We make water analysers and sell them to laboratories from a catalogue. Customers now load samples by hand and ask for a benchtop XYZ autosampler that presents a sampling probe to every vial in turn.

1. Hold 64 capped 40 mL vials, 28 mm across and 98 mm tall over the cap, whose septum shows in a 12 mm opening. Add three more such vials for standards and one 48 mm bottle, no taller.
2. Pierce septa that need up to 40 N. Draw within 15 mm of the vial's underside. A septum grips the probe with up to 25 N on the way out; the vial must stay in the rack.
3. Move at 200 mm/s across and along, and 80 mm/s vertically. Probe and tubing weigh 0.1 kg.
4. Between samples, rinse at least as much of the probe as a full vial wets.
5. Connect to our 1.6 mm sample tube through a 1/4-28 flat-bottom port. Users change the probe and lift out the vials without tools.
6. Width 420 mm at most. Fit a 750 mm deep bench, power supply included, under a shelf at 650 mm. One person lifts it: 25 kg at most.
7. Run on 24 V DC, 75 W, with USB and RS-232.
8. The front stays open in use. Where moving parts can trap a finger, keep within IEC 61010-1: 150 N and 50 N/cm².
9. Work at 15 to 35 °C with splashes of water and dilute reagent.
10. We plan 300 a year. Aim for 2,000 euros each in parts and assembly, and at most 10,000 euros of tooling.

We are an instrument maker with an assembly hall, a machine shop and a test room. Our suppliers cover moulding, casting, sheet metal, turning, extrusion, printing, finishing, electronics and catalogue motion parts.

# The design

All sizes are in millimetres.

## What 64 sealed vials ask

Holes of 30 on a 33.5 pitch leave 3.5 of plate between them, and an 8 by 8 field spans 234.5 each way. The vials stand 80 above the bench, so their caps lie at 178.

The worst load is the septum's 40 N, pushing up on the probe over the front row. The full vials add 43 N to the rack.

## Reaching the front row from behind

| Layout | At the brief's limits | Result |
|---|---|---|
| Arm from a head at the rear | 375 wide at the end of travel | chosen |
| Bridge on rails beside the rack | tower 109 + travel 235 + two 35 trucks = 414 wide | only 6 left for stops, covers and a drive |
| Rack driven under a fixed beam | rack 354 + travel 294 + 100 for plugs and supply = 748 deep | no room left in 750 |

The arm pays in stiffness. It is an aluminium channel, 32 by 24, with 6.5 walls and a 3 floor (I about 20,300 mm⁴). The front row lies 342 ahead of the carriage.

- Bending: 40 × 342³ / (3 × 69,000 × 20,300) = 0.38, at 9 MPa.
- Twist: the probe stands 54 beside the arm. An open channel gives 2,160 × 342 / (26,000 × 4,130) = 0.007 rad, or 0.4 up and 0.5 sideways at the cap.
- Shafts: 40 × 361 / 154 = 94 N on each ball bush, rated 1,230 N. A 16 shaft over 332 bends about 0.1, which lifts the probe about 0.5 more.

A closed tube would twist less, but the Y nut has to reach its screw from above.

## Piercing, and leaving the vial behind

A small belt drive for Z (20 teeth of 2 mm, radius 6.4) would give 0.26 × 0.8 / 0.0064 = 33 N from the Z motor, short of 40. An 8 mm lead screw gives about 60 N.

A stripper foot holds the vial down. A spring alone would need 25 N when let down, and so about 39 N when lifted, more than Z gives at speed. The spring is therefore light (14 N lifted, 9 N down) and only brings the foot down to 0.5 over the cap. A brass latch then holds it. The latch's pivot stands straight over its pin, so the pull can't open it. The probe block's neck opens it once the point is out. With the probe raised, the point stands 10 up inside the foot, away from fingers.

A bottle lower than the vials would rise until it met the foot, so it is packed up to their height. The box holds six loose discs for this, 48 across and 1, 2, 4, 8, 16 and 32 thick, which serve bottles from 45 tall. The user enters the packing's height, and the controller ends the probe's stroke that much higher, clear of the bottle's floor.

The probe is a 3.2 tube with a 1.0 bore. Over its 163 free length it buckles at about 300 N. Its closed cone cuts no plug from the septum; the sample enters a side port 4 above the tip. Two grooves let air past the septum.

## Three axes against their loads

Thrust = torque × share × efficiency × 2π / lead. The share is 40% at speed and 80% at a crawl; efficiency is 60%, and 40% for Z. All are rounded down. X and Y get four fifths of their full current, and so of the torque listed, because of the slot below.

| Axis | Needs | Motor and lead | At speed | At a crawl |
|---|---|---|---|---|
| X | about 18 N (4 kg at 2 m/s², plus seals and cable) | 0.55 N m, 25 | 26 N | 53 N |
| Y | about 10 N | 0.42 N m, 20 | 25 N | 50 N |
| Z | 40 N piercing, at a crawl | 0.26 N m, 8 | 32 N | 60 N |

X runs on two shafts because the arm tips them. Z runs on a 9 mm miniature rail: screw and probe are 56 apart, so the runner takes 40 × 56 = 2.2 N m, about 150 N on balls some 15 apart, against 1.86 kN.

Y is a plain slide, acetal on polyethylene bars, with three gibs set to 0.05. The cost aim decides this, and also open-loop steppers with three optical home sensors instead of encoders.

## A slot that a finger can enter

The arm leaves the head through an open slot. At the left stop only 9 remains between the arm's channel and the slot's end, and 1 beside the slide bar's heel, just in front. The X motor is therefore kept small. Stalled at full current, though, it would press with 0.55 × 0.6 × 2π / 0.025 = 83 N, or 50 N/cm² on a fingertip 15 wide and 11 deep, which leaves no margin. The X and Y drivers are therefore set a fifth lower, to 1.5 and 1.2 A. Stalled, X then presses with 66 N, about 40 N/cm², and Y with 63 N. Screws that run easier than 60% would press harder, so the stalled force is measured before release, and the current lowered further if either axis passes 66 N. X keeps 66 × 0.4 = 26 N at speed, against 18. The slot ends flush with the end plates, so no sheet edge bears on the finger. The bar's heel does, on less than 15 × 11: its pressure must be worked out, and the heel rounded or the current cut to suit.

## Keeping one sample out of the next

Rinse water rises in a weir tube to 174.5 and spills into a bowl that is pumped empty: feed 80 mL/min, drain 120. With the tip at 84, this washes 90.5 of the probe. A vial filled to 3 under its cap top wets 88.

The probe's head is welded on and ground flat as the floor of the 1/4-28 port. A finger-tight fitting seals the tube on it and clamps the probe.

## Materials and processes at 300 a year

A mould for the head's cover alone would use up the tooling money, so housings are bent sheet and the rest is cut from stock.

| Pieces | Material | Process, and what it asks |
|---|---|---|
| Base pan, bottom cover, tower cover | steel DC01 | laser, bend, powder coat; clinch nuts where sheet is too thin to tap |
| Post beam; rail spine | mild steel S235 | laser; saw and mill; zinc |
| Head covers, chassis, shield, rack plates, Z motor bracket | aluminium 5052-H32 | laser, up to one bend; steel would weigh three times as much |
| End plates, bearing cap, posts, carriage, channel, end cap, motor mounts, slider, conduit holder | aluminium 6061-T6 | milled, the bearing cap turned; the carriage's bush and nut bores in one set-up |
| Foot band, cap, guide strip, flags, anchor | stainless 304 | laser, bend; no paint to wear |
| Tower foot, column, gibs, probe block, guides | acetal | milled; brass inserts where foot, motor bracket and latch join the column |
| Slide bars | HDPE | milled; slotted so that they can grow |
| Rack floor, cup bracket; rinse cup, weir tube, packing discs | PP | milled; turned |
| Probe and hub | stainless 316 | turned; probe laser-welded and ground; passivated |
| Rack pins and posts, lifter rod | stainless 303 | turned or cut from bar |
| Nut carrier, latch, spacers | brass C360 | milled, turned |
| Guide shafts | hardened steel | bought ground, ends turned |
| Springs; stop rings; board | stainless 304; NBR; FR4 | coiled; laser-cut; etched and assembled |

An acetal column grows more than a steel rail. The rail is therefore screwed to a steel spine, which one shoulder screw fixes and three in slots guide.

Motors, lead screws, bushes, rail, bearings, belt, pump, sensors, sockets and the 24 V supply are bought.

## Wires that follow a moving tower

A rolling loop inside the head serves the Y motor and the X and Y sensors. The Z leads run in a 13 conduit, tied at the tower's foot and cap, to an angled plug on the back. The Y and Z motors and the three sensors have their own plugs. A sheet shield stands between slot and board.

## Assembly and service

Carriage, arm and Y drive are built first, then threaded on the shafts between the end plates. The X belt goes in through a window in the right plate. The head is closed and bolted to the base; the tower runs onto the arm from the front, then come gibs and end cap. The probe then drops in from above. The rack lifts off two pointed pins.

## Check against the brief

| Need | Verdict |
|---|---|
| 64 vials, three standards, bottle | places met; reach to be tested, as the left column lies only 0.75 from the X stop |
| Hitting the 12 opening | to be tested; vial play 1 and twist 0.5, of the 4.4 beside a 3.2 probe |
| 40 N piercing | to be tested; Z gives about 60 N by calculation |
| Draw within 15 | met: tip 7 up and port 4 above it make 11; the arm's give adds about 1.3 |
| Vial stays in the rack | to be tested; it may rise 2.5 and settle back |
| 200 and 80 mm/s, 0.1 kg | to be tested; calculated thrust suffices |
| Rinse | to be tested; 90.5 against 88 by calculation, with little to spare |
| Port; changes without tools | met: 1/4-28 with a finger-tight fitting; the probe's top is at 627 when it leaves its block, under 650; caps stand 41 proud |
| 420 wide; 750 deep | met, 375 and 623 |
| 650 high | 545 at home; conduit loop to be tested elsewhere |
| 25 kg | met, 19.5 estimated |
| 24 V, USB, RS-232 | sockets drawn for all three; the board's circuit and firmware are still to be worked out and tested |
| 75 W | to be tested; that is the budget |
| IEC 61010-1 forces | missed under the probe: its point can pierce a finger left on a cap or in an empty place. A guard would close the open front, so before release an interlock must keep the point inside the foot unless a cap or the rinse cup lies right under it, with a lower bottle packed up to the vials' height; to be tested there with a dummy finger, and at the slot (66 N and about 40 N/cm² calculated, without the bar's heel). Missed too between tower and head: 63 N on the home flag's 1 × 8 edge is nearly 800 N/cm², and on the buffer's 11 tip about 66; and between probe hub and upper guide, for a finger over 15 thick: 82 N on 0.2 cm². Flag and hub need shrouds and the buffer a wider tip, then the same test |
| 15 to 35 °C, splashes | to be tested |
| 2,000 euros | not costed; served by the plain slide, open-loop motors and bent sheet; quotes are still to be gathered |
| 10,000 euros of tooling | not costed; no moulds or castings, but fixtures must be priced |

Weak spots that stay open: the arm's twist, which calls for a stiffer channel if the probe misses a septum; a cap more than about 2.5 too tall keeps the latch from shutting, and its vial may be pulled out, so the buyer must tell us the caps' height tolerance, and a wider one needs more play in the latch; and there is no Z brake, so without power the probe may sink to the stripper's stop, still clear of the vials. That the motor's detent holds it there must be measured, and a brake added if it doesn't.

The interlock required before release is not yet in the model below. Still to be worked out are how it tells a cap from a finger or an empty place, how its signal leaves a foot that moves and gets splashed, and how it halts Z even when one of its own parts fails. The packing discs, loose in the box, aren't in the model either.

design.py (build123d, millimetres) builds the pieces and their assembly, and ends with product, the parts list, where each made piece names the folder of its shop programs. Its other words: bodies: what moves as one, the first standing still; joins: how the copies of a body hold; joints: a tree, each at 0 in the pose drawn; after: joints that move first; holds_by: the pair that keeps a setting, or hand, or load; stops: copies that meet at the end of a range; couples: gears, screws, belts and cables; followers: pushed along until they touch; springs: their two ends; cables: drawn only; order: each copy with the way it comes from, and how far; show: about six seconds of the product at work; beside: lies by the product; in_place: wound, tied or threaded where it sits; carries: the load of its use; yearly: how many are made in a year; spec: the ratings, loads, sizes and flows of such a product; aside: pushed off its place meanwhile; drives: what moves each axis; tools: tool points with their payload; unit: two parts of one bought reducer or screw. Part 1 of 4:

FILE: design.py
"""Benchtop autosampler: an X carriage in the head, a Y arm, and a Z tower that lowers a probe into 64 vials."""

import math

from build123d import *


LEFT, RIGHT, FRONT, BACK, DOWN, UP = (-1, 0, 0), (1, 0, 0), (0, -1, 0), (0, 1, 0), (0, 0, -1), (0, 0, 1)
BOTH = (-1, 1)
LOW = (Align.CENTER, Align.CENTER, Align.MIN)
HIGH = (Align.CENTER, Align.CENTER, Align.MAX)

# Fasteners, by thread size
PITCH = {2.5: 0.45, 3: 0.5, 4: 0.7, 5: 0.8, 6: 1}
CLEAR = {2.5: 2.9, 3: 3.4, 4: 4.5, 5: 5.5, 6: 6.6}
SINK = {3: 6.8, 5: 11.3, 6: 13.5}  # countersinks for ISO 10642
CLINCH = {3: (4.2, 6.3, 1.5), 4: (5.4, 7.9, 2)}  # shank, body, height
CLINCH_SHANK = 0.9  # its length
LEAD_IN, SMALL_THREAD = 0.4, 7  # the usual depth of an M3 thread
DRILL_POINT = 0.3  # its length, in diameters
DOWEL, DOWEL_PRESS, DOWEL_SLIP = (2.5, 10), 2.45, 2.55  # ISO 2338, and its two holes
INSERT, INSERT_HOLE = (4, 5.7), (4, 7)  # heat-set brass insert M3
SHOULDER, LOW_SHOULDER, HEAD_SEAT_D = (4, 4, 6, 3), (4, 3, 4, 1.3), 7.5  # shoulder screws M3: the shoulder, its length, the thread's, the head's height

# Base; origin on the deck, in the middle of its front edge
DECK_Z = 60
BASE_W, BASE_H, BASE_T = 360, 54, 2
BASE_D = 520
TRAY_T, TRAY_Z, TRAY_LIP = 1.2, -50, 22
TRAY_SCREW_Y, TRAY_SCREW_Z = (60, 260, 460), -37
FOOT_X, FOOT_Y = 150, (45, 480)
POST_X, POST_T, POST_Y, POST_W = 164, 12, 458, 60
POST_BOLT_PITCH = 36
TONGUE_T, TONGUE_H, TONGUE_SCREW_PITCH = 8, 22, 20
BEAM = (348, 66, 5)
PIN_X = (-126, 150)  # turned round, the rack rides up on the right pin
PIN_D, PIN_LAND, PIN_H, PIN_TIP, PIN_STUD = 4.8, 4, 9, 1, 6  # a short land under a long point can't jam in a tilted rack

# Rack; origin in the middle of the 8 x 8 field, on each piece's underside
RACK_X, RACK_Y = 31, 159
VIAL_HOLE, VIAL_PITCH, VIAL_ROWS = 30, 33.5, 8
PLATE_W, PLATE_D, PLATE_T, PLATE_R = 298, 294, 2.5, 4
TAB_X, TAB_D = (-76, 130), 60
BOTTLE_Y, BOTTLE_X, BOTTLE_HOLE, STANDARD_X = 175, -35, 49, (25, 63, 101)
FLOOR_X, FLOOR_T, FLOOR_R, FLOOR_EDGE, SEAT_DEPTH = (-163, 148), 21, 6, 2, 1
PIN_HOLE, PIN_Y = 5, 139
PIN_SLOT, PIN_MOUTH = (2, 11), 9  # the right pin's travel and depth: the floor grows with warmth
RACK_POST_AT, RACK_POST_D, RACK_POST_H = (142, 139), 5, 25.5
RACK_STUD, RACK_RELIEF = 8.5, (2.2, 1.5)

# Head; origin in the middle of its lower front edge
HEAD_Y, HEAD_Z = 373, 137
HEAD_W, HEAD_H, SKIN = 352, 250, 2
HEAD_D = 142
BROW_R, CHIN_R, SIDE_T = 18, 8, 4
SLOT_Z, EAR_Z = (104, 134), 131
FRONT_SCREW_Z = (123, 140)
LAMP_AT = (147, 212)
CHIN_D = 24
END_T = 10
END_X = HEAD_W / 2 - END_T
SLOT_W = 2 * END_X
TOP_SCREW_Y, BACK_SCREW_Z, UNDER_SCREW_Y = (70, 125), (25, 125, 225), (17, 36, 128)
SIDE_SCREW_AT = ((16, 104), (127, 150), (30, 228), (127, 14))
END_WINDOW = ((72, 116), (112, 222))
SHIELD_Y, SHIELD_X, SHIELD_H, SHIELD_FOOT, SHIELD_T = 56, (-150, 130), 82, 20, 1
SHIELD_SCREW_X = range(-130, 111, 60)
BOARD_AT, BOARD, BOARD_HOLE_AT = (-13, 99, 10), (190, 70, 1.6), (89, 30)
SWITCH_AT, INLET_AT, USB_AT, SERIAL_AT = (140, 225), (140, 195), (45, 200), ((95, 225), (95, 200))
PUMP_AT, PUMP_PITCH, ELBOW_AT = (-128, 70), 46, (-130, 145)
CLIP_D, LEAD_CLIP_D, CLIP_LEG, CLIP_BAND, CLIP_W, CLIP_HOLE = 8, 5, 8, 1.2, 10, 4.4
LOOP_CLIP_AT, TAIL_CLIP_AT, TRUNK_CLIP_AT = (20, 184), (32, 100), ((58, 155), (58, 80))  # their screws, on the back wall
SUPPLY_CLIP_AT, TOWER_CLIP_AT, LAMP_CLIP_AT = (112, 184), (-95, 112), ((58, 236), (105, 236))  # the lamp's are on the right end plate
VENT_AT, VENT, VENT_PITCH, VENT_COUNT = ((20, 45), (-55, 190)), (4, 36), 9, 8

# X drive, in the head's frame
SHAFT_Y, SHAFT_Z, SHAFT_D = 30, (26, 180), 16
SPIGOT_D, SPIGOT_L, SPIGOT_PLAY, SHAFT_THREAD = 12, 4, 0.03, 12
X_SCREW_Z, X_SCREW_D, X_LEAD = 65, 12, 25
BELT_PITCH, BELT_TEETH, BELT_W, PULLEY_TEETH = 3, 75, 9, 24  # HTD 3M
BELT_CENTRES = (BELT_TEETH - PULLEY_TEETH) * BELT_PITCH / 2
X_MOTOR_Y = SHAFT_Y + BELT_CENTRES
PULLEY_L, PULLEY_HUB, PULLEY_FLANGE, PULLEY_FACE, PULLEY_SCREW_L = 20.2, 7.5, 1.2, 10.3, 4
SPACER, SPACER_L = (12, 8.2), 3
HALF_TOOTH = math.pi / PULLEY_TEETH
PULLEY_X = END_X - SPACER_L - PULLEY_L
X_BRACKET, X_BRACKET_WEB, X_BRACKET_GAP, X_BRACKET_SCREW = (28, 62), 5, 39, (10, 25)
TENSION = (-6.5, 1.5)  # the motor's travel from its taut place: the belt clears a flange with 4.9 of slack
BELT_WINDOW = (26, 32)  # its width along the belt, and round the motor's pulley
BUMPER_Z, BUMPER_D, BUMPER_H, BUMPER_SINK = 140, 10, 3, 2
B608, B626, B686 = (8, 22, 7, 12.5), (6, 19, 6, 10.2), (6, 13, 5, 8.2)  # bore, outside, width, over the inner ring
WAVE_22, WAVE_13 = (21.6, 17.8, 0.3, 1.2), (12.6, 10, 0.2, 3)  # outside, inside, sheet, fitted height
FLOATING_X = HEAD_W / 2 - WAVE_22[3]  # outer face of the left bearing
SEAT_GRIP, SEAT_PLAY, FLOAT, X_SCREW_ROOM = 0.02, 0.02, 0.3, 18
JOURNAL_GRIP = 0.006  # k5, under an inner ring that is pressed on
BEARING_CAP, BEARING_CAP_CIRCLE, BEARING_CAP_PLAY = (35, 50, 3.5), 42, 0.05  # spigot, flange, its thickness
BEARING_CAP_AT = [(BEARING_CAP_CIRCLE / 2 * math.cos(a), BEARING_CAP_CIRCLE / 2 * math.sin(a)) for a in map(math.radians, (75, 180, 285))]
CIRCLIP, CIRCLIP_EDGE = {6: (5.7, 0.8, 0.7, 2.7, 1.3), 8: (7.6, 0.9, 0.8, 3.2, 1.5)}, 1.2  # DIN 471: groove, its width, ring, lugs, back; the shaft beyond it
NEMA23 = dict(side=56.4, pitch=47.14, pilot=38.1, boss=1.6, front=5, rear=14, corner=4, wire=1.5)
NEMA17 = dict(side=42.3, pitch=31, pilot=22, boss=2, front=8, rear=9, corner=4.5, wire=1.2)
X_MOTOR_L, Y_MOTOR_L, Z_MOTOR_L, X_MOTOR_SHAFT, FLAT = 41, 40, 34, 6.35, 0.5
PULLEY_BORES = (B608[0], X_MOTOR_SHAFT)
MOTOR_PLUG, MOTOR_SOCKET = (13.8, 4.5, 8), 6  # JST PH, 6 pins, and how deep it sits

# X carriage and arm; origin on the Y screw's axis, in the carriage's front face
ARM_X, ARM_Z = -137, 257
CARRIAGE_Y, CARRIAGE_X, CARRIAGE_T = 384, (-24, 46), 38
BUSH_D, BUSH_L = 28, 70
BUSH_Y = HEAD_Y + SHAFT_Y - CARRIAGE_Y
BUSH_Z = [HEAD_Z + z - ARM_Z for z in SHAFT_Z]
NUT_Z = HEAD_Z + X_SCREW_Z - ARM_Z
NUT_FACE, NUT_GAP, X_NUT, X_NUT_CIRCLE = 11, 40, (20, 28, 34, 6), 27  # barrel and flange, across and long
SOCKET_DEPTH, SOCKET_PLAY, ROOT_SCREW_Z, ROOT_WEB = 6, 0.1, (-9, 5), 8
COUPLING_ROOM, COUPLING, COUPLING_Y = (34, 27), (19, 25), 20  # its rear screw lies behind the carriage, in the mount's open side
CLAMP_SEAT, CLAMP_OFF, CLAMP_END, CLAMP_SLIT = 3.5, 6, 4, 0.8  # the coupling's screws: from its slit, its axis and its ends
Y_MOUNT, Y_MOUNT_WEB, Y_MOUNT_GAP, Y_MOUNT_SINK, Y_MOUNT_SCREW_Z = (40, 17, 64), 4, 42, 1, 26.5
Y_MOTOR_Y = CARRIAGE_T - Y_MOUNT_SINK + Y_MOUNT[1]
CARRIAGE_Z = (BUSH_Z[0] - CARRIAGE_T / 2, BUSH_Z[1] + CARRIAGE_T / 2)
X_SENSOR_AT, Y_SENSOR_AT, Y_BUFFER_AT, CARRIAGE_CLIP_AT = (-18, 15), (28.5, 6), (34, -7.5), (26, 40)  # the X sensor is on top, clear of the rolling loop
LEAD_HOLE_D, LEAD_HOLE_Z = 8, 22  # the Y sensor's plug passes here
CHANNEL_W, CHANNEL_Z, GROOVE_W, CHANNEL_FLOOR = 32, (-14, 10), 19, 3
GROOVE_NECK, GROOVE_R = 16, 7.5  # at its root the groove narrows, and shuts the bearing's outer ring in
ARM_W, BAR_Z, ARM_TIP, BAR_ROOT = 48, (-18, 11), -384, -13
BAR_MID = sum(BAR_Z) / 2
BAR_SCREW_Y, BAR_SCREW_PAIR, CAP_SCREW_Y = [ARM_TIP + 36 + k * 152 for k in range(3)], 11, ARM_TIP + 6
BAR_FLOAT, BAR_HEEL = 2, 3  # behind the front pair of screws a bar grows in slots; the corner that passes the slot's end is chamfered
END_CAP_T, END_CAP_R = 8, 2
NOSE_L = 19
Y_SCREW_D, Y_LEAD, Y_JOURNAL_END, TIP_PLAY = 10, 20, 31, 0.02
Y_SPACER = (9, 6.1, 3)  # between the root bearing's inner ring and the circlip
Y_CIRCLIP_Y = SOCKET_DEPTH + B626[2] + Y_SPACER[2]
RING = (17, 11, 3)  # rubber stop ring

# Tower; origin on the Y screw's axis, in the tower's front face
TOWER_Y, TOWER_D = 316, 52
SLIDE_PLAY = 0.05  # as the gibs are set
GIB, GIB_ROOM, GIB_GROOVE, GIB_X = (9, 2.5), 0.5, 11, 19.5  # one gib under each bar and one on the left
GIB_SCREW_Y, GIB_SCREW_L, GIB_SEAT = (11.5, 47.5), 8, (4.1, 1)
CHEEK_X = ARM_W / 2 + SLIDE_PLAY
FOOT_LEFT, FOOT_Z, FRONT_SCREW_AT = -49, (-29, 22), 17
CARRIER_W, CARRIER_Y = 18, (5, 17)
Y_NUT = (14, 11, 17, 10)  # threaded nose and collar, across and long
NUT_LOCK_Y, NUT_LOCK_L, CARRIER_TOP = 8, 6, FOOT_Z[1] - 0.5
COLUMN_X, COLUMN_Z, CAP_Z = 49, -34, (187, 213)
COLUMN_SCREW_Y, COLUMN_SCREW_Z, COLUMN_DOWEL_Y = (5.5, 41), (-25, 16.5), (24, 33)
LIMITER, LIMITER_PLAY, WASHER = (5, 3.2, 15), 0.1, (7, 3.2, 0.5)  # a sleeve takes each column screw's preload from washer to insert
RAIL_X, RAIL_Y, RAIL_Z, RAIL_L, RAIL_END, RAIL_PITCH, RAIL_H = 40, 36, 116.5, 165, 7.5, 20, 10  # miniature rail 9
RAIL_W, RAIL_LEDGE = 9, 1.5  # the rail is pushed against this ledge of the spine
SPINE_W, SPINE_T, SPINE_L, SPINE_PLAY = 12, 4.5, 160, (0.1, 3)  # the steel bar under the rail; its play across and along
SPINE_SCREW_Z, SPINE_FLOAT = [51.5 + k * 2 * RAIL_PITCH for k in range(4)], 1  # the lowest screw fixes it, and the column grows in slots at the others
RUNNER_Z, RUNNER_HOLES = 180, (15, 10)
WELL_Y, WELL_Z, BAY_Y, BAY_Z, MAST_X, MAST_INSET = (12, 28), 13.5, 48.5, 32, 47, 2.5
NECK_W, NECK_H, NECK_SLOT_W, NECK_SLOT_TOP, NECK_CAM, NECK_CAM_X = 10, 20, 11, 174, (3, 5), RAIL_X + 0.5
BAND_X, BAND_TOP, COVER_X, SHEET = -50, 54, -30, 1
CAP_X = COVER_X - SHEET
TAB_Y, TAB_TOP, TAB_SCREW_Y, TAB_SCREW_Z = (4, 49), 204, (11, 42), 197  # the cover's tab holds the cap's left side
BAND_END = 2  # where the band meets the cover at the back
LAP_X, COVER_SCREW_Z, BAND_SCREW_X, CAP_SCREW_AT = 44.5, (35, 170), (-21, -5), (43.5, (15, 38))
Z_AXIS, Z_MOTOR_Z, Z_SCREW_L, Z_LEAD = (-2, 26), 57, 150, 8
Z_BRACKET_T, Z_BRACKET_X, Z_BRACKET_FOOT, Z_BRACKET_SCREW = 2, -24, 22.5, ((6.5, 28), (6.5, 46), (42, 26))
Z_BRACKET_DOWEL, Z_DOWEL_OUT = ((6.5, 37), (33, 26.5)), 3
Z_BRACKET_NOTCH = (17, 4.5)  # the sensor's lead passes in front of the motor
SHELF_Z, SHELF_HALF, SLIDER_Y, SLIDER_X, SLIDER_STEP = (191.5, 201.5), 12, (14, 26, 47.5), 24.5, 169
Z_SENSOR_AT, VANE, VANE_Z = (17.5, 191), (4.5, 2), (182.5, 192.5)
CONDUIT_D, CONDUIT_AT, CONDUIT_RIB = 13, (-39.5, 26), (2.5, 1)  # the ribs' pitch and depth
CONDUIT_BORE, CONDUIT_Z = 10, (45, 222.5)  # the run that is tied to the tower
HOLDER_X, HOLDER_H, HOLDER_TOE, TIE_W, TIE_T = (-35, -7), 8, (5, 4), 4.8, 1.2
HOLDER_W, HOLDER_NOSE, HOLDER_SCREW_X, HOLDER_SCREW_PITCH, HOLDER_SINK = 21, -25.5, -20, 12, 4
TUNNEL_X, TIE_PLAY = (-29, -27), 0.2
ANCHOR_T, ANCHOR_W, ANCHOR_END, ANCHOR_TOP, ANCHOR_SCREW_X, ANCHOR_TIE_Z = 1.5, 19, -26, 52.5, (-39, -31), 46
MOTOR_CORE, SENSOR_CORE, CORE_SPAN = 3.5, 2, 5.4  # the conduit's two leads, and their width side by side
CORE_TIE, CORE_TIE_HEAD, CORE_TIE_Z, CORE_SLOT = (2.5, 1), (3.6, 5, 4.7), 38, (2, 3.5)  # under the conduit's mouth both are tied to the anchor
CORE_CLIP = dict(leg=4, band=0.8, wide=6, hole=3.2)  # for the sensor's lead
CORE_CLIP_Y, CORE_CLIP_Z, FOOT_CLIP_X = 8.5, (182, 124, 76), -30  # their screws, on the column's inner face and on the foot
STRIP_T, STRIP_X, STRIP_Z, STRIP_R = 1.2, 29, (-55, 65), 10
STRIP_SCREW_Y, STRIP_SCREW_Z, STRIP_NOTCH = (7.5, 44), (-15, 29), ((12, 35), -9)
GUIDE_X, GUIDE_W, GUIDE_SCREW_PITCH, GUIDE_HOLE = 59, 22, 13, 3.8
UPPER_GUIDE_Z, LOWER_GUIDE_Z, GUIDE_BOSS = (-33.5, -25.5), (-55, -48), (11, 6)
STRIPPER_X, STRIPPER_Y, STRIPPER_PLAY, STRIPPER_RANGE = 39, (9, 37), 0.5, (-23.5, 2)  # let down, the lower guide stands 0.5 over the vials' caps
ROD_AT, ROD_D, ROD_Z, ROD_PLAY, ROD_PIN, ROD_PIN_DEPTH = (44, 20), 4, (-54.5, 171.5), 0.1, (1.5, 8), 9.5
GUIDE_PIN_AT, GUIDE_PIN, GUIDE_PIN_SEAT = (44, 33), (4, 50), (3.9, 5)
SPRING_WIRE, SPRING_D, SPRING_COILS, SPRING_FREE, SPRING_L, SPRING_BORE = 0.7, 6.2, 52, 110, 51, 6.6  # 14 N lifted, 9 N let down
PROBE_AT, BLOCK_X, BLOCK_Y, BLOCK_Z = (54, 20), (49.5, 60), (12.5, 34.5), (123, 167)
LATCH_PIN, LATCH_PLAY, LATCH_R = (2, 12), (2, 0.8), 0.8  # play over the pin: it still shuts when a tall vial holds the foot up; under it: the column grows with warmth
LATCH_PIN_Z = BLOCK_Z[1] + LATCH_PIN[0] / 2  # it lies on the probe block
LATCH_AT = (RAIL_X - LOW_SHOULDER[1] / 2, ROD_AT[1], 180)  # the pivot stands straight over the pin, so that no load opens the latch
LATCH_T, LATCH_W, LATCH_KNEE, LATCH_NOSE, LATCH_TAIL, LATCH_RANGE = 2.9, 7.5, 13, 39.5, 45, (-2, 11)  # knee, nose and tail: so far under the pivot
LATCH_BACK = -NECK_W / 2 - LATCH_W
LATCH_ROOM_Y = LATCH_AT[1] + LATCH_BACK * math.cos(math.radians(LATCH_RANGE[0])) + LATCH_TAIL * math.sin(math.radians(LATCH_RANGE[0]))  # its tail stops on this wall
LATCH_ROOM_Z, LATCH_PEG, LATCH_PEG_Z, LATCH_SEAT = (131, 176), (2.5, 2), 160, (9, 1.5)  # the spring's seat: so wide, and so far under the bay's floor
LATCH_WIRE, LATCH_SPRING_D, LATCH_COILS, LATCH_FREE, LATCH_SPRING_L = 0.35, 5, 5, 12, 4.5  # 2 N open, 1 N shut
LATCH_SEAT_Y = LATCH_AT[1] + LATCH_BACK - LATCH_SPRING_L
PORT_D, PORT_PITCH, PORT_DEPTH, PORT_FLOOR = 6.35, 0.907, 7, 9.5  # 1/4-28 flat-bottom port
SAMPLE_TUBE_D, SLEEVE = 1.6, (5.2, 4)  # the sleeve is the probe's head, and its top the port's floor
HUB_PITCH, HUB_RUN_OUT, HUB_BORE = 0.5, 1.5, 3.3  # M5 x 0.5
HUB, NEEDLE_D, NEEDLE_NOSE = (6, 5, 12), 3.2, (1.6, 11)  # collar across flats, its height, stud
TIP_Z = -45
POINT_L, POINT_TIP, POINT_ANGLE, POINT_SPIGOT, POINT_PLAY = 3, 0.2, 30, 0.6, 0.02  # a closed cone parts the septum, and cuts no plug from it
POINT_CONE = (NEEDLE_NOSE[0] - POINT_TIP) / 2 / math.tan(math.radians(POINT_ANGLE / 2))
SEAL_STOCK = 0.2  # ground off the top of needle and sleeve after welding
SIDE_PORT_D = 0.9  # the inlet, level with the spigot's end
SIDE_PORT_Z = POINT_L + POINT_SPIGOT + SIDE_PORT_D / 2
NEEDLE_BORE, NEEDLE_TAPER, NEEDLE_TOP = 1, 3, BLOCK_Z[1] - PORT_FLOOR
NEEDLE_VENT, NEEDLE_VENT_Z, NEEDLE_VENT_R = 0.5, (40, 110), 10  # two grooves, so wide and deep, so far from the tip
FLAG, FLAG_HOLES = (21, 8, 10), (8.5, 16)  # its tip stays clear of the sensor with the buffer squeezed
SENSOR_EAR, SENSOR_PEG, SENSOR_PLUG, SENSOR_SOCKET = 10.2, (4, 2, 1.5), (6, 3.4, 5), (5.5, 2.3)  # peg: place, diameter, length; JST ZH, 3 pins

# Rinse cup; origin on its axis, at the rim
CUP_AT = (ARM_X + PROBE_AT[0], TOWER_Y + PROBE_AT[1], 178)
CUP_D, CUP_RIM, CUP_BOWL, CUP_CONE, CUP_STEM, CUP_OUTLET = 21, 1, 34, 15, 14, -28
CUP_L, CUP_BORE, CUP_WELL, CUP_INLET = 110, (15, 32), (8, 102), -98
WEIR_SEAT, WEIR_TOP, WEIR_GRIP = (11, 40), -3.5, 0.08  # the water stands as high as in a full vial
CUP_BRACKET_W, CUP_BRACKET_Z, CUP_SCREW_Z = 21, (-34, -10), (-28, -16)

X_RANGE, Y_RANGE, Z_RANGE = (-4, 256), (-299, 1), (-129.5, 1)


def seats(way, *points):
    """Places on a face that looks that way."""
    return [Location(Plane(origin=p, z_dir=way)) for p in points]


def lifted(places, by):
    return [p * Location((0, 0, by)) for p in places]


def laid(at, way, along):
    return Location(Plane(origin=at, x_dir=along, z_dir=way))


def square(pitch):
    return [(a * pitch / 2, b * pitch / 2) for a in BOTH for b in BOTH]


def block(x, y, z, mode=Mode.ADD):
    with Locations((min(x), min(y), min(z))):
        Box(max(x) - min(x), max(y) - min(y), max(z) - min(z), align=Align.MIN, mode=mode)


def window(u, v, r=0, mode=Mode.ADD):
    with Locations((sum(u) / 2, sum(v) / 2)):
        RectangleRounded(u[1] - u[0], v[1] - v[0], r, mode=mode) if r else Rectangle(u[1] - u[0], v[1] - v[0], mode=mode)


def hexagon(af, z, depth, mode=Mode.ADD):
    with BuildSketch(Plane.XY.offset(z)) as outline:
        RegularPolygon(af / 2, 6, major_radius=False)
    extrude(outline.sketch, amount=depth, mode=mode)


def turned(*points):
    with BuildSketch(Plane.XZ) as outline:
        Polygon(*points, align=None)
    revolve(outline.sketch, axis=Axis.Z)


def corners(sketch, *points):
    return [sketch.vertices().sort_by_distance((*p, 0))[0] for p in points]


def drilled(places, d, depth):
    with Locations(*places):
        Hole(d / 2, depth)


def tapped(places, d, depth):
    """A blind thread, with its core drilled two pitches deeper."""
    drilled(places, d, depth)
    drilled(places, d - PITCH[d], depth + 2 * PITCH[d])


def countersunk(places, d, across, depth):
    with Locations(*places):
        Hole(d / 2, depth)
        Cone(d / 2, across / 2, (across - d) / 2, align=HIGH, mode=Mode.SUBTRACT)


def bored(places, d, depth):
    """A seat with a lead-in."""
    countersunk(places, d, d + 2 * LEAD_IN, depth)


def folded(plane, points, t, radii=None):
    """The section of a bent sheet: the points run anticlockwise along its outside."""
    line = [Vector(p) for p in points]
    inward = [Vector(a.Y - b.Y, b.X - a.X).normalized() * t for a, b in zip(line, line[1:])]
    inside = [line[0] + inward[0], *(p + a + b for p, a, b in zip(line[1:], inward, inward[1:])), line[-1] + inward[-1]]
    with BuildSketch(plane) as section:
        Polygon(*line, *inside[::-1], align=None)
        for p, q, r in zip(line[1:], inside[1:], radii or [t] * (len(line) - 2)):
            fillet(corners(section, (p.X, p.Y)), r + t)
            fillet(corners(section, (q.X, q.Y)), r)
    return section.sketch


def head_outline(x, inset):
    with BuildSketch(Plane.YZ.offset(x)) as outline:
        window((inset, HEAD_D - inset), (inset, HEAD_H - inset))
        fillet(corners(outline, (0, HEAD_H)), BROW_R - inset)
        fillet(corners(outline, (0, 0)), CHIN_R - inset)
        fillet(corners(outline, (HEAD_D, 0), (HEAD_D, HEAD_H)), 2 * SKIN - inset)
    return outline.sketch


def rack_outline(x, r):
    with BuildSketch() as outline:
        window(x, (-PLATE_D / 2, PLATE_D / 2), r)
        window(TAB_X, (0, PLATE_D / 2 + TAB_D), r)
        fillet(corners(outline, *[(u, PLATE_D / 2) for u in TAB_X]), r)
    return outline.sketch


def rack_holes(z, depth):
    with Locations((0, 0, z)):
        with GridLocations(VIAL_PITCH, VIAL_PITCH, VIAL_ROWS, VIAL_ROWS):
            Hole(VIAL_HOLE / 2, depth)
    drilled(seats(UP, (BOTTLE_X, BOTTLE_Y, z)), BOTTLE_HOLE, depth)
    drilled(seats(UP, *[(x, BOTTLE_Y, z) for x in STANDARD_X]), VIAL_HOLE, depth)


# Screw seats in the base's and the rack's frames
TRAY_SCREWS = [p for s in BOTH for p in seats((s, 0, 0), *[(s * BASE_W / 2, y, TRAY_SCREW_Z) for y in TRAY_SCREW_Y])]
FEET = seats(DOWN, *[(s * FOOT_X, y, TRAY_Z) for s in BOTH for y in FOOT_Y])
POST_BOLTS = [(s * POST_X, POST_Y + k * POST_BOLT_PITCH / 2) for s in BOTH for k in BOTH]
PINS = [(x, RACK_Y - PIN_Y) for x in PIN_X]
PIN_HOLE_AT, PIN_SLOT_AT = [(x - RACK_X, -PIN_Y) for x in PIN_X]
RACK_POSTS = [(a * RACK_POST_AT[0], b * RACK_POST_AT[1]) for a in BOTH for b in BOTH]


# Screw seats in the head's frame; those in the end plates' edges for one x
def lower_cover_screws(x):
    return seats(FRONT, (x, 0, FRONT_SCREW_Z[0])) + seats(DOWN, (x, UNDER_SCREW_Y[0], 0))


def upper_cover_screws(x):
    return seats(FRONT, (x, 0, FRONT_SCREW_Z[1])) + seats(UP, *[(x, y, HEAD_H) for y in TOP_SCREW_Y])


def chassis_screws(x):
    return seats(BACK, *[(x, HEAD_D, z) for z in BACK_SCREW_Z]) + seats(DOWN, *[(x, y, 0) for y in UNDER_SCREW_Y[1:]])


def across(side, x, spots):
    return seats((side, 0, 0), *[(x, y, z) for y, z in spots])


def on_back(*spots):
    return seats(BACK, *[(x, HEAD_D, z) for x, z in spots])


EDGE_X = [s * (END_X + END_T / 2) for s in BOTH]
LOWER_SCREWS, UPPER_SCREWS, CHASSIS_SCREWS = ([p for x in EDGE_X for p in f(x)] for f in (lower_cover_screws, upper_cover_screws, chassis_screws))
SHAFT_AT = [(SHAFT_Y, z) for z in SHAFT_Z]
TONGUE_AT = [(POST_Y - HEAD_Y + k * TONGUE_SCREW_PITCH, SKIN + TONGUE_H / 2) for k in (-1, 0, 1)]
X_BRACKET_AT = [(a * X_BRACKET_SCREW[0], b * X_BRACKET_SCREW[1]) for a in BOTH for b in BOTH]
TENSION_AT = [(X_MOTOR_Y + y, X_SCREW_Z + z) for y, z in X_BRACKET_AT]
TENSION_SINK = 4.5
X_FLAG_AT = (CARRIAGE_Y - HEAD_Y + X_SENSOR_AT[1], ARM_Z - HEAD_Z + CARRIAGE_Z[1] + 7)
X_FLAG_HOLES = [(X_FLAG_AT[0] + k, X_FLAG_AT[1]) for k in FLAG_HOLES]
WALL_CLIPS = on_back(LOOP_CLIP_AT, TAIL_CLIP_AT, *TRUNK_CLIP_AT, SUPPLY_CLIP_AT, TOWER_CLIP_AT)
SHIELD_SCREWS = seats(DOWN, *[(x, SHIELD_Y - SHIELD_FOOT / 2 - 2, 0) for x in SHIELD_SCREW_X])
BOARD_HOLES = [(a * BOARD_HOLE_AT[0], b * BOARD_HOLE_AT[1]) for a in (-1, 0, 1) for b in BOTH]
STANDOFFS = seats(UP, *[(BOARD_AT[0] + x, BOARD_AT[1] + y, 0) for x, y in BOARD_HOLES])
PUMP_SCREWS = on_back(*[(PUMP_AT[0] + x, PUMP_AT[1] + z) for x, z in square(PUMP_PITCH)])
SERIAL_PITCH, USB_PITCH = 25, 27  # D-sub 9; USB B panel socket
JACK_SCREWS = on_back(*[(x + s * SERIAL_PITCH / 2, z) for x, z in SERIAL_AT for s in BOTH])
PORT_SCREWS = on_back(*[(USB_AT[0] + s * USB_PITCH / 2, USB_AT[1]) for s in BOTH])
PULLEY_SCREWS = [lifted(seats(RIGHT, (d / 2, 0, PULLEY_HUB / 2)) + seats(BACK, (0, d / 2 - FLAT, PULLEY_HUB / 2)), PULLEY_SCREW_L) for d in PULLEY_BORES]  # each second one bears on the flat
CUP_SCREWS = seats(BACK, *[(CUP_AT[0], SKIN, CUP_AT[2] - HEAD_Z + z) for z in CUP_SCREW_Z])
# Sockets on the board: pins, pitch, place
SOCKETS = {"supply": (2, 3.96, (78, 27)), "x motor": (4, 3.96, (52, 27)), "carriage": (8, 2.5, (20, 28)), "tower": (7, 2.5, (-22, 28)), "pump": (2, 2.5, (-52, 28)),
           "lamp": (2, 2.5, (76, -28)), "serial 1": (3, 2.5, (61, -28)), "serial 2": (3, 2.5, (46, -28)), "usb": (4, 2.5, (20, -28))}

# Screw seats in the carriage's frame
ROOT_AT = [(s * (CHANNEL_W + GROOVE_W) / 4, z) for s in BOTH for z in ROOT_SCREW_Z]
ROOT_SCREWS = seats(BACK, *[(x, SOCKET_DEPTH + ROOT_WEB, z) for x, z in ROOT_AT])
BAR_AT = [(y, BAR_MID + s * BAR_SCREW_PAIR / 2) for y in BAR_SCREW_Y for s in BOTH]
NOSE_AT = [(CAP_SCREW_Y, BAR_MID)]
CLAMP_SCREWS = seats(LEFT, *[(-CLAMP_SEAT, -CLAMP_OFF, z) for z in (CLAMP_END, COUPLING[1] - CLAMP_END)])  # in the coupling's frame
X_NUT_SCREWS = across(1, NUT_FACE, [(BUSH_Y + y, NUT_Z + z) for y, z in square(X_NUT_CIRCLE / math.sqrt(2))])
BUSH_SCREWS = seats(BACK, *[(sum(CARRIAGE_X) / 2, CARRIAGE_T, z) for z in BUSH_Z])
Y_MOUNT_SCREWS = seats(BACK, *[(0, CARRIAGE_T - Y_MOUNT_SINK, s * Y_MOUNT_SCREW_Z) for s in BOTH])
X_SENSOR = laid((*X_SENSOR_AT, CARRIAGE_Z[1]), UP, BACK)
Y_SENSOR = laid((Y_SENSOR_AT[0], 0, Y_SENSOR_AT[1]), FRONT, LEFT)
EAR, PEG = Location((-SENSOR_EAR, 0, 0)), Location((SENSOR_PEG[0], 0, 0))
PEG_HOLE = (SENSOR_PEG[1] + 0.05, SENSOR_PEG[2] + 0.5)
SENSOR_LEAD = laid((0, -SENSOR_SOCKET[0], SENSOR_SOCKET[1]), FRONT, RIGHT)
CARRIAGE_CLIP = laid((CARRIAGE_CLIP_AT[0], CARRIAGE_T, CARRIAGE_CLIP_AT[1]), BACK, DOWN)

# Screw seats in the tower's frame
COLUMN_AT = [(y, z) for y in COLUMN_SCREW_Y for z in COLUMN_SCREW_Z]
COLUMN_SEAT_X = CHEEK_X + LIMITER[2]
COLUMN_DOWEL = list(zip(COLUMN_DOWEL_Y, COLUMN_SCREW_Z))
GIBS = [*[laid((s * GIB_X, 0, BAR_Z[0] - SLIDE_PLAY), UP, BACK) for s in BOTH], laid((-CHEEK_X, 0, BAR_MID), RIGHT, BACK)]  # on their sliding faces
GIB_SEATS = seats(DOWN, *[(y, 0, -GIB[1]) for y in GIB_SCREW_Y])
GIB_SCREWS = lifted([gib * seat for gib in GIBS for seat in GIB_SEATS], GIB_SCREW_L - GIB_SEAT[1])
RAIL_AT = [(RAIL_Y, RAIL_Z - RAIL_L / 2 + RAIL_END + k * RAIL_PITCH) for k in range(8)]
SPINE_X, SPINE_AT = RAIL_X + SPINE_T, [(RAIL_Y, z) for z in SPINE_SCREW_Z]
RUNNER_X = RAIL_X - RAIL_H
RUNNER_AT = [(RAIL_Y + a * RUNNER_HOLES[0] / 2, RUNNER_Z + b * RUNNER_HOLES[1] / 2) for a in BOTH for b in BOTH]
NECK_AT = [(PROBE_AT[1], BLOCK_Z[1] - NECK_H * k / 4) for k in (1, 3)]
STRIP_AT = [(y, z) for y in STRIP_SCREW_Y for z in STRIP_SCREW_Z]
STRIP_FACE = COLUMN_X + STRIP_T
UPPER_GUIDE_AT = [(PROBE_AT[1] + s * GUIDE_SCREW_PITCH / 2, sum(UPPER_GUIDE_Z) / 2) for s in BOTH]
ROD_PIN_Z = (sum(LOWER_GUIDE_Z) / 2, WELL_Z - STRIPPER_RANGE[0] + ROD_PIN[0] / 2)  # in the guide; over the slot's floor
LATCH_PIVOT = across(-1, RAIL_X, [LATCH_AT[1:]])
GUIDE_SINK = 3.1
Z_NUT_AT = [(Z_AXIS[0] + x, Z_AXIS[1] + y) for x, y in square(16 / math.sqrt(2))]
Z_MOTOR_AT = [(Z_AXIS[0] + x, Z_AXIS[1] + y) for x, y in square(NEMA17["pitch"])]
COVER_SCREWS = seats(BACK, *[(LAP_X, TOWER_D, z) for z in COVER_SCREW_Z])
BAND_SCREWS = seats(BACK, *[(x, TOWER_D, COLUMN_SCREW_Z[1]) for x in BAND_SCREW_X])
CAP_SCREWS = seats(UP, *[(CAP_SCREW_AT[0], y, CAP_Z[1] - SHEET) for y in CAP_SCREW_AT[1]])
TAB_SCREWS = across(-1, CAP_X, [(y, TAB_SCREW_Z) for y in TAB_SCREW_Y])
HOLDER_AT = [(HOLDER_SCREW_X, CONDUIT_AT[1] + s * HOLDER_SCREW_PITCH / 2) for s in BOTH]
ANCHOR_SCREWS = seats(UP, *[(x, CONDUIT_AT[1], FOOT_Z[1]) for x in ANCHOR_SCREW_X])
Y_FLAG = laid((Y_SENSOR_AT[0], TOWER_D, Y_SENSOR_AT[1]), BACK, RIGHT)
Y_FLAG_SCREWS = [Y_FLAG * Location((x, 0, 0)) for x in FLAG_HOLES]
Z_SENSOR = laid((RAIL_X, *Z_SENSOR_AT), LEFT, BACK)
COLUMN_CLIPS = [laid((CHEEK_X, CORE_CLIP_Y, z), LEFT, BACK) for z in CORE_CLIP_Z]
FOOT_CLIP = laid((FOOT_CLIP_X, CORE_CLIP_Y, FOOT_Z[1]), UP, BACK)


# ---------------------------------------------------------------- base and rack
def pan(x, y, top, low, t):
    """A box of sheet, open below, whose front and back close the corners."""
    bend, gap = 2 * t, 0.4
    extrude(folded(Plane.XZ.offset(-y[0] - bend), [(x[1], low), (x[1], top), (x[0], top), (x[0], low)], t), amount=y[1] - y[0] - 2 * bend, dir=BACK)
    extrude(folded(Plane.YZ.offset(x[0] + bend), [(y[1], low), (y[1], top), (y[0], top), (y[0], low)], t), amount=x[1] - x[0] - 2 * bend, dir=RIGHT)
    for wall in ((y[0], y[0] + t), (y[1] - t, y[1])):
        block(x, wall, (low, top - bend - gap))
    for wall in ((x[0], x[0] + t), (x[1] - t, x[1])):
        block(wall, (y[0] + t + gap, y[1] - t - gap), (low, top - bend - gap))


def make_base_pan():
    with BuildPart() as base:
        pan((-BASE_W / 2, BASE_W / 2), (0, BASE_D), 0, -BASE_H, BASE_T)
        fillet(base.edges().filter_by(Axis.Y).group_by(Axis.Z)[0].filter_by(lambda e: e.length < 2 * BASE_T), 3)
        drilled(seats(UP, *[(x, y, 0) for x, y in POST_BOLTS]), CLEAR[6], BASE_T)
        drilled(seats(UP, *[(x, y, 0) for x, y in PINS]), CLEAR[3], BASE_T)
        drilled(TRAY_SCREWS, CLEAR[4], BASE_T)
    return base.part


def make_bottom_cover():
    x, top = BASE_W / 2 - BASE_T, TRAY_Z + TRAY_LIP
    with BuildPart() as cover:
        extrude(folded(Plane.XZ.offset(-BASE_T - 1), [(-x, top), (-x, TRAY_Z), (x, TRAY_Z), (x, top)], TRAY_T), amount=BASE_D - 2 * BASE_T - 2, dir=BACK)
        drilled(lifted(TRAY_SCREWS, -BASE_T) + FEET, CLINCH[4][0], TRAY_T)
    return cover.part


def make_post_beam():
    with BuildPart() as beam:
        with BuildSketch():
            RectangleRounded(BEAM[0], BEAM[1], 5)
            with Locations(*[(x, y - POST_Y) for x, y in POST_BOLTS]):
                Circle(CLEAR[6] / 2, mode=Mode.SUBTRACT)
        extrude(amount=BEAM[2])
    return beam.part


def make_post():
    shoulder = HEAD_Z + SKIN - DECK_Z
    with BuildPart() as post:
        Box(POST_T, POST_W, shoulder + TONGUE_H, align=LOW)
        block((TONGUE_T - POST_T / 2, POST_T), (-POST_W, POST_W), (shoulder, shoulder + TONGUE_H), Mode.SUBTRACT)  # the end plate stands on this step
        drilled(across(1, POST_T / 2, [(y + HEAD_Y - POST_Y, z + HEAD_Z - DECK_Z) for y, z in TONGUE_AT]), 5, POST_T)
        tapped(seats(DOWN, *[(0, s * POST_BOLT_PITCH / 2, 0) for s in BOTH]), 6, 15)
    return post.part


def make_rack_pin():
    with BuildPart() as pin:
        turned((0, 0), (PIN_D / 2, 0), (PIN_D / 2, PIN_LAND), (PIN_TIP / 2, PIN_H), (0, PIN_H))
        Cylinder(3 / 2, PIN_STUD, align=HIGH)
        chamfer(pin.edges().group_by(Axis.Z)[0], LEAD_IN)
    return pin.part


def make_rack_floor():
    with BuildPart() as floor:
        extrude(rack_outline(FLOOR_X, FLOOR_R), amount=FLOOR_T)
        fillet(floor.edges().group_by(Axis.Z)[-1], FLOOR_EDGE)
        rack_holes(FLOOR_T, SEAT_DEPTH)
        tapped(seats(UP, *[(x, y, FLOOR_T) for x, y in RACK_POSTS]), 3, RACK_STUD + 1)
        countersunk(seats(DOWN, (*PIN_HOLE_AT, 0)), PIN_HOLE, PIN_MOUTH, FLOOR_T)
        with BuildSketch():
            with Locations(PIN_SLOT_AT):
                SlotCenterToCenter(PIN_SLOT[0], PIN_HOLE)
        extrude(amount=PIN_SLOT[1], mode=Mode.SUBTRACT)
        chamfer([e for e in floor.edges().group_by(Axis.Z)[0] if (e.center() - Vector(PIN_SLOT_AT)).length < PIN_HOLE], (PIN_MOUTH - PIN_HOLE) / 2)
    return floor.part


def make_middle_plate():
    with BuildPart() as plate:
        extrude(rack_outline((-PLATE_W / 2, PLATE_W / 2), PLATE_R), amount=PLATE_T)
        rack_holes(PLATE_T, PLATE_T)
        drilled(seats(UP, *[(x, y, PLATE_T) for x, y in RACK_POSTS]), CLEAR[3], PLATE_T)
    return plate.part


def make_top_plate():
    with BuildPart() as plate:
        add(make_middle_plate())
        countersunk(seats(UP, *[(x, y, PLATE_T) for x, y in RACK_POSTS]), CLEAR[3], SINK[3], PLATE_T)
    return plate.part


def make_rack_post():
    with BuildPart() as post:
        Cylinder(RACK_POST_D / 2, RACK_POST_H, align=LOW)
        Cylinder(RACK_RELIEF[0] / 2, RACK_RELIEF[1], align=HIGH)
        with Locations((0, 0, -RACK_RELIEF[1])):
            Cylinder(3 / 2, RACK_STUD - RACK_RELIEF[1], align=HIGH)
        chamfer(post.edges().group_by(Axis.Z)[0], LEAD_IN)
        tapped(seats(UP, (0, 0, RACK_POST_H)), 3, SMALL_THREAD)
    return post.part


# ---------------------------------------------------------------- head
def end_plate(side):
    """Its inner face lies on x = 0."""
    out = side * END_T
    with BuildPart() as plate:
        extrude(head_outline(0, SKIN), amount=END_T, dir=(side, 0, 0))
        with BuildSketch(Plane.YZ):
            window(*END_WINDOW, 10)
        extrude(amount=out, mode=Mode.SUBTRACT)
        bored(across(-side, 0, SHAFT_AT), SPIGOT_D, SPIGOT_L + 0.5)
        countersunk(across(side, out, SHAFT_AT), CLEAR[6], SINK[6], END_T)
        drilled(across(-side, 0, [(SHAFT_Y, X_SCREW_Z)]), X_SCREW_ROOM, END_T)
        drilled(across(-side, 0, [(SHAFT_Y, BUMPER_Z)]), BUMPER_D + 1, BUMPER_SINK)
        countersunk(across(side, out, TONGUE_AT), CLEAR[5], SINK[5], END_T)
        drilled(across(side, out, SIDE_SCREW_AT), 3, END_T)
        tapped(lifted(lower_cover_screws(out / 2) + upper_cover_screws(out / 2) + chassis_screws(out / 2), -SKIN), 3, SMALL_THREAD)
    return plate.part


def make_left_end_plate():
    with BuildPart() as plate:
        add(end_plate(-1))
        bored(across(-1, -END_T, [(SHAFT_Y, X_SCREW_Z)]), B608[1] + SEAT_PLAY, WAVE_22[3] + B608[2] + FLOAT)  # the bearing floats here, under its wave washer
        drilled(across(1, 0, X_FLAG_HOLES), 3, END_T)
    return plate.part


def make_right_end_plate():
    with BuildPart() as plate:
        add(end_plate(1))
        spigot, flange, thick = BEARING_CAP
        drilled(across(1, END_T, [(SHAFT_Y, X_SCREW_Z)]), flange + 0.5, thick)
        bored(across(1, END_T - thick, [(SHAFT_Y, X_SCREW_Z)]), spigot, END_T)
        drilled(across(1, END_T, [(SHAFT_Y + y, X_SCREW_Z + z) for y, z in BEARING_CAP_AT]), 3, END_T)
        drilled(across(-1, 0, LAMP_CLIP_AT), 4, END_T)
        travel, middle = TENSION[1] - TENSION[0], sum(TENSION) / 2
        with BuildSketch(Plane.YZ):  # the belt goes in here, and a hand reaches both pulleys
            window((SHAFT_Y, X_MOTOR_Y), [X_SCREW_Z + s * BELT_WINDOW[0] / 2 for s in BOTH])
            with Locations((X_MOTOR_Y + middle, X_SCREW_Z)):
                SlotCenterToCenter(travel, BELT_WINDOW[1])
        extrude(amount=END_T, mode=Mode.SUBTRACT)
        for wide, deep in ((CLEAR[4], END_T), (8, TENSION_SINK)):  # slots in which the motor is drawn back to tighten the belt
            with BuildSketch(Plane.YZ.offset(END_T)):
                with Locations(*[(y + middle, z) for y, z in TENSION_AT]):
                    SlotCenterToCenter(travel, wide)
            extrude(amount=-deep, mode=Mode.SUBTRACT)
    return plate.part


def make_bearing_cap():
    """With it out and the motor slid forward, the belt lifts over one flange and then the other, while the gantry stays together."""
    spigot, flange, thick = BEARING_CAP
    with BuildPart() as cap:
        Cylinder((spigot - BEARING_CAP_PLAY) / 2, END_T, align=LOW)
        with Locations((0, 0, END_T)):
            Cylinder(flange / 2, thick, align=HIGH)
        Hole(X_SCREW_ROOM / 2)
        bored(seats(DOWN, (0, 0, 0)), B608[1] - SEAT_GRIP, B608[2])
        countersunk(seats(UP, *[(x, y, END_T) for x, y in BEARING_CAP_AT]), CLEAR[3], SINK[3], thick)
    return cap.part


def make_chassis():
    with BuildPart() as chassis:
        extrude(folded(Plane.YZ, [(CHIN_D + 0.5, 0), (HEAD_D, 0), (HEAD_D, HEAD_H - SKIN)], SKIN), amount=HEAD_W / 2, both=True)
        with BuildSketch():  # the posts pass here
            with Locations(*[(s * HEAD_W / 2, POST_Y - HEAD_Y) for s in BOTH]):
                Rectangle(HEAD_W - 2 * POST_X + POST_T + 1, POST_W + 1)
        extrude(amount=SKIN, mode=Mode.SUBTRACT)
        with BuildSketch(Plane.XZ.offset(-HEAD_D)):
            with Locations(SWITCH_AT):
                Rectangle(19.4, 13)  # 21 x 15 rocker switch
            with Locations(*SERIAL_AT):
                RectangleRounded(20.5, 11.4, 2)  # D-sub 9, mounted from behind
                SlotCenterToCenter(SERIAL_PITCH, CLEAR[3])
            with Locations(USB_AT):
                RectangleRounded(13, 12, 1)  # USB B
            with Locations(*VENT_AT):
                with GridLocations(VENT_PITCH, 0, VENT_COUNT, 1):
                    SlotOverall(VENT[1], VENT[0], rotation=90)
        extrude(amount=SKIN, mode=Mode.SUBTRACT)
        drilled(on_back(INLET_AT), 12.2, SKIN)
        drilled(on_back(PUMP_AT), 39, SKIN)
        drilled(on_back(ELBOW_AT), 16.2, SKIN)  # GX16 panel socket
        drilled(WALL_CLIPS, CLINCH[4][0], SKIN)
        drilled(CHASSIS_SCREWS + SHIELD_SCREWS + PORT_SCREWS, CLEAR[3], SKIN)
        drilled(PUMP_SCREWS + lifted(STANDOFFS, SKIN), CLINCH[3][0], SKIN)
    return chassis.part

def make_upper_cover():
    with BuildPart() as cover:
        extrude(folded(Plane.YZ, [(HEAD_D, HEAD_H), (0, HEAD_H), (0, SLOT_Z[1])], SKIN, [BROW_R - SKIN]), amount=HEAD_W / 2, both=True)
        drilled(UPPER_SCREWS, CLEAR[3], SKIN)
        drilled(seats(FRONT, (LAMP_AT[0], 0, LAMP_AT[1])), 16.2, SKIN)
    return cover.part


def make_lower_cover():
    with BuildPart() as cover:
        extrude(folded(Plane.YZ, [(0, EAR_Z), (0, 0), (CHIN_D, 0)], SKIN, [CHIN_R - SKIN]), amount=HEAD_W / 2, both=True)
        with BuildSketch(Plane.XZ):
            window((-SLOT_W / 2, SLOT_W / 2), (SLOT_Z[0], HEAD_H), 1)
        extrude(amount=-SKIN, mode=Mode.SUBTRACT)
        drilled(LOWER_SCREWS + CUP_SCREWS, CLEAR[3], SKIN)
    return cover.part


def make_side_cover():
    with BuildPart() as cover:
        extrude(head_outline(0, 0), amount=SIDE_T)
        drilled(across(1, SIDE_T, SIDE_SCREW_AT), CLEAR[3], SIDE_T)
    return cover.part


def make_inner_shield():
    with BuildPart() as shield:
        extrude(folded(Plane.YZ.offset(SHIELD_X[0]), [(SHIELD_Y - SHIELD_FOOT, SKIN), (SHIELD_Y, SKIN), (SHIELD_Y, SKIN + SHIELD_H)], SHIELD_T), amount=SHIELD_X[1] - SHIELD_X[0], dir=RIGHT)
        drilled(lifted(SHIELD_SCREWS, -SKIN), CLINCH[3][0], SHIELD_T)
    return shield.part


def make_main_board():
    with BuildPart() as board:
        with BuildSketch():
            Rectangle(BOARD[0], BOARD[1])
            with Locations(*BOARD_HOLES):
                Circle(3.2 / 2, mode=Mode.SUBTRACT)
            for pins, pitch, at in (SOCKETS["supply"], SOCKETS["x motor"]):  # for the heavy connectors' pins
                with Locations(at), GridLocations(pitch, 0, pins, 1):
                    Circle(1.7 / 2, mode=Mode.SUBTRACT)
        extrude(amount=BOARD[2])
    return board.part


def make_guide_shaft():
    with BuildPart() as shaft:
        Cylinder(SHAFT_D / 2, 2 * END_X)
        Cylinder((SPIGOT_D - SPIGOT_PLAY) / 2, 2 * (END_X + SPIGOT_L))
        chamfer([e for e in shaft.edges().filter_by(GeomType.CIRCLE) if e.radius > SPIGOT_D / 2 or abs(e.center().Z) > END_X + 1], LEAD_IN)
        tapped(seats(UP, (0, 0, END_X + SPIGOT_L)) + seats(DOWN, (0, 0, -END_X - SPIGOT_L)), 6, SHAFT_THREAD)
    return shaft.part


def make_pulley_spacer():
    with BuildPart() as spacer:
        Cylinder(SPACER[0] / 2, SPACER_L, align=LOW)
        Hole(SPACER[1] / 2)
    return spacer.part


def make_x_motor_bracket():
    deep, side = X_BRACKET
    with BuildPart() as bracket:
        with BuildSketch(Plane.YZ):
            RectangleRounded(side, side, 3)
        extrude(amount=deep)
        block((X_BRACKET_WEB, deep), (-side, side), (-X_BRACKET_GAP / 2, X_BRACKET_GAP / 2), Mode.SUBTRACT)
        bored(seats(LEFT, (0, 0, 0)), NEMA23["pilot"] + 0.1, X_BRACKET_WEB)
        tapped(across(-1, 0, square(NEMA23["pitch"])), 5, 9)
        tapped(across(1, deep, X_BRACKET_AT), 4, 8)
    return bracket.part


def make_home_flag():
    long, wide, high = FLAG
    with BuildPart() as flag:
        extrude(folded(Plane.XZ, [(-SHEET / 2, high), (-SHEET / 2, 0), (long - SHEET / 2, 0)], SHEET), amount=wide / 2, both=True)
        drilled(seats(UP, *[(x, 0, SHEET) for x in FLAG_HOLES]), CLEAR[3], SHEET)
    return flag.part


def make_rinse_cup():
    with BuildPart() as cup:
        with BuildSketch(Plane.XZ):
            Polygon((0, -CUP_L), (CUP_STEM / 2, -CUP_L), (CUP_STEM / 2, -CUP_BOWL - CUP_CONE), (CUP_D / 2, -CUP_BOWL), (CUP_D / 2, -CUP_RIM), (CUP_D / 2 - CUP_RIM, 0), (0, 0), align=None)
        revolve(axis=Axis.Z)
        drilled(seats(UP, (0, 0, 0)), *CUP_BORE)
        drilled(seats(UP, (0, 0, 0)), *WEIR_SEAT)
        drilled(seats(UP, (0, 0, 0)), *CUP_WELL)
        drilled(seats(LEFT, (-CUP_D / 2, 0, CUP_OUTLET), (-CUP_D / 2, 0, CUP_INLET)), 5, CUP_D / 2)
    return cup.part


def make_weir_tube():
    """Rinse water rises in it and spills over its top into the bowl, which is pumped empty."""
    with BuildPart() as tube:
        Cylinder((WEIR_SEAT[0] + WEIR_GRIP) / 2, WEIR_SEAT[1] + WEIR_TOP, align=LOW)
        chamfer(tube.edges().group_by(Axis.Z)[0], LEAD_IN)
        Hole(CUP_WELL[0] / 2)
    return tube.part


def make_cup_bracket():
    back = HEAD_Y - CUP_AT[1]
    with BuildPart() as bracket:
        with BuildSketch(Plane.XY.offset(CUP_BRACKET_Z[0])):
            window((-CUP_BRACKET_W / 2, CUP_BRACKET_W / 2), (5, back))
            Circle(CUP_D / 2, mode=Mode.SUBTRACT)
        extrude(amount=CUP_BRACKET_Z[1] - CUP_BRACKET_Z[0])
        tapped(seats(BACK, *[(0, back, z) for z in CUP_SCREW_Z]), 3, 9)
    return bracket.part


# ---------------------------------------------------------------- X carriage and arm
def relieved(u, v, r):
    """A milled socket for a square-cornered piece."""
    window(u, v)
    with Locations(*[(a - s * 0.6 * r, b - k * 0.6 * r) for a, s in zip(u, BOTH) for b, k in zip(v, BOTH)]):
        Circle(r)


def make_x_carriage():
    left, right = CARRIAGE_X
    half, mid = CHANNEL_W / 2 + SOCKET_PLAY / 2, sum(ROOT_SCREW_Z) / 2
    with BuildPart() as carriage:
        with BuildSketch(Plane.XZ):
            window(CARRIAGE_X, CARRIAGE_Z)
        extrude(amount=-CARRIAGE_T)
        block((NUT_FACE, right), (0, CARRIAGE_T), (NUT_Z - NUT_GAP / 2, NUT_Z + NUT_GAP / 2), Mode.SUBTRACT)  # clears the nut's flange and the pulley
        bored(across(1, right, [(BUSH_Y, z) for z in BUSH_Z]), BUSH_D, right - left)
        bored(across(1, NUT_FACE, [(BUSH_Y, NUT_Z)]), X_NUT[0], NUT_FACE - left)
        tapped(X_NUT_SCREWS, 3, SMALL_THREAD)
        drilled(BUSH_SCREWS, 4, CARRIAGE_T / 2 - 10)
        with BuildSketch(Plane.XZ):
            relieved((-half, half), (CHANNEL_Z[0] - SOCKET_PLAY / 2, CHANNEL_Z[1] + SOCKET_PLAY / 2), 2.5)
        extrude(amount=-SOCKET_DEPTH, mode=Mode.SUBTRACT)
        bored(seats(FRONT, (0, SOCKET_DEPTH, 0)), B626[1] - SEAT_GRIP, B626[2])
        drilled(seats(FRONT, (0, 0, 0)), 14, CARRIAGE_T)
        with BuildSketch(Plane.XZ.offset(-CARRIAGE_T)):
            with Locations((0, mid / 2)):
                RectangleRounded(*COUPLING_ROOM, 4)
        extrude(amount=CARRIAGE_T - SOCKET_DEPTH - ROOT_WEB, mode=Mode.SUBTRACT)
        block(CARRIAGE_X, (CARRIAGE_T - Y_MOUNT_SINK, CARRIAGE_T), (-Y_MOUNT[2] / 2 - SOCKET_PLAY, Y_MOUNT[2] / 2 + SOCKET_PLAY), Mode.SUBTRACT)
        drilled(ROOT_SCREWS, CLEAR[3], ROOT_WEB)
        drilled(seats(LEFT, (left, COUPLING_Y + CLAMP_END, CLAMP_OFF)), 6, -left - 10)  # key way to the coupling's front screw
        tapped(Y_MOUNT_SCREWS, 4, 10)
        tapped([CARRIAGE_CLIP], 4, 7)
        tapped(seats(FRONT, (Y_BUFFER_AT[0], 0, Y_BUFFER_AT[1])), 4, 14.5)
        tapped([X_SENSOR * EAR, Y_SENSOR * EAR], 3, SMALL_THREAD)
        drilled([X_SENSOR * PEG, Y_SENSOR * PEG], *PEG_HOLE)
        drilled(seats(FRONT, (Y_SENSOR_AT[0], 0, LEAD_HOLE_Z)), LEAD_HOLE_D, CARRIAGE_T)
    return carriage.part


def make_y_motor_mount():
    wide, deep, high = Y_MOUNT
    with BuildPart() as mount:
        block((-wide / 2, wide / 2), (0, deep), (-high / 2, high / 2))
        block((-wide, wide), (0, deep - Y_MOUNT_WEB), (-Y_MOUNT_GAP / 2, Y_MOUNT_GAP / 2), Mode.SUBTRACT)
        bored(seats(BACK, (0, deep, 0)), NEMA17["pilot"] + 0.1, Y_MOUNT_WEB)
        drilled(seats(BACK, *[(x, deep, z) for x, z in square(NEMA17["pitch"])]), CLEAR[3], Y_MOUNT_WEB)
        drilled(seats(BACK, *[(0, deep, s * Y_MOUNT_SCREW_Z) for s in BOTH]), CLEAR[4], deep)
    return mount.part


def make_arm_channel():
    wall = (CHANNEL_W - GROOVE_W) / 2
    with BuildPart() as channel:
        with BuildSketch(Plane.XZ.offset(-SOCKET_DEPTH)):
            window((-CHANNEL_W / 2, CHANNEL_W / 2), CHANNEL_Z)
        extrude(amount=SOCKET_DEPTH - ARM_TIP)
        with BuildSketch(Plane.XY.offset(CHANNEL_Z[0] + CHANNEL_FLOOR)):
            window((-GROOVE_W / 2, GROOVE_W / 2), (ARM_TIP - GROOVE_W, SOCKET_DEPTH), GROOVE_R)
            window((-GROOVE_NECK / 2, GROOVE_NECK / 2), (0, GROOVE_W))
        extrude(amount=CHANNEL_Z[1] - CHANNEL_Z[0], mode=Mode.SUBTRACT)
        for s in BOTH:
            drilled(across(s, s * CHANNEL_W / 2, BAR_AT), 3, wall)
            drilled(across(s, s * CHANNEL_W / 2, NOSE_AT), CLEAR[3], wall)
        tapped(lifted(ROOT_SCREWS, -ROOT_WEB), 3, 9)
    return channel.part


def make_bearing_spacer():
    with BuildPart() as spacer:
        Cylinder(Y_SPACER[0] / 2, Y_SPACER[2], align=LOW)
        Hole(Y_SPACER[1] / 2)
    return spacer.part
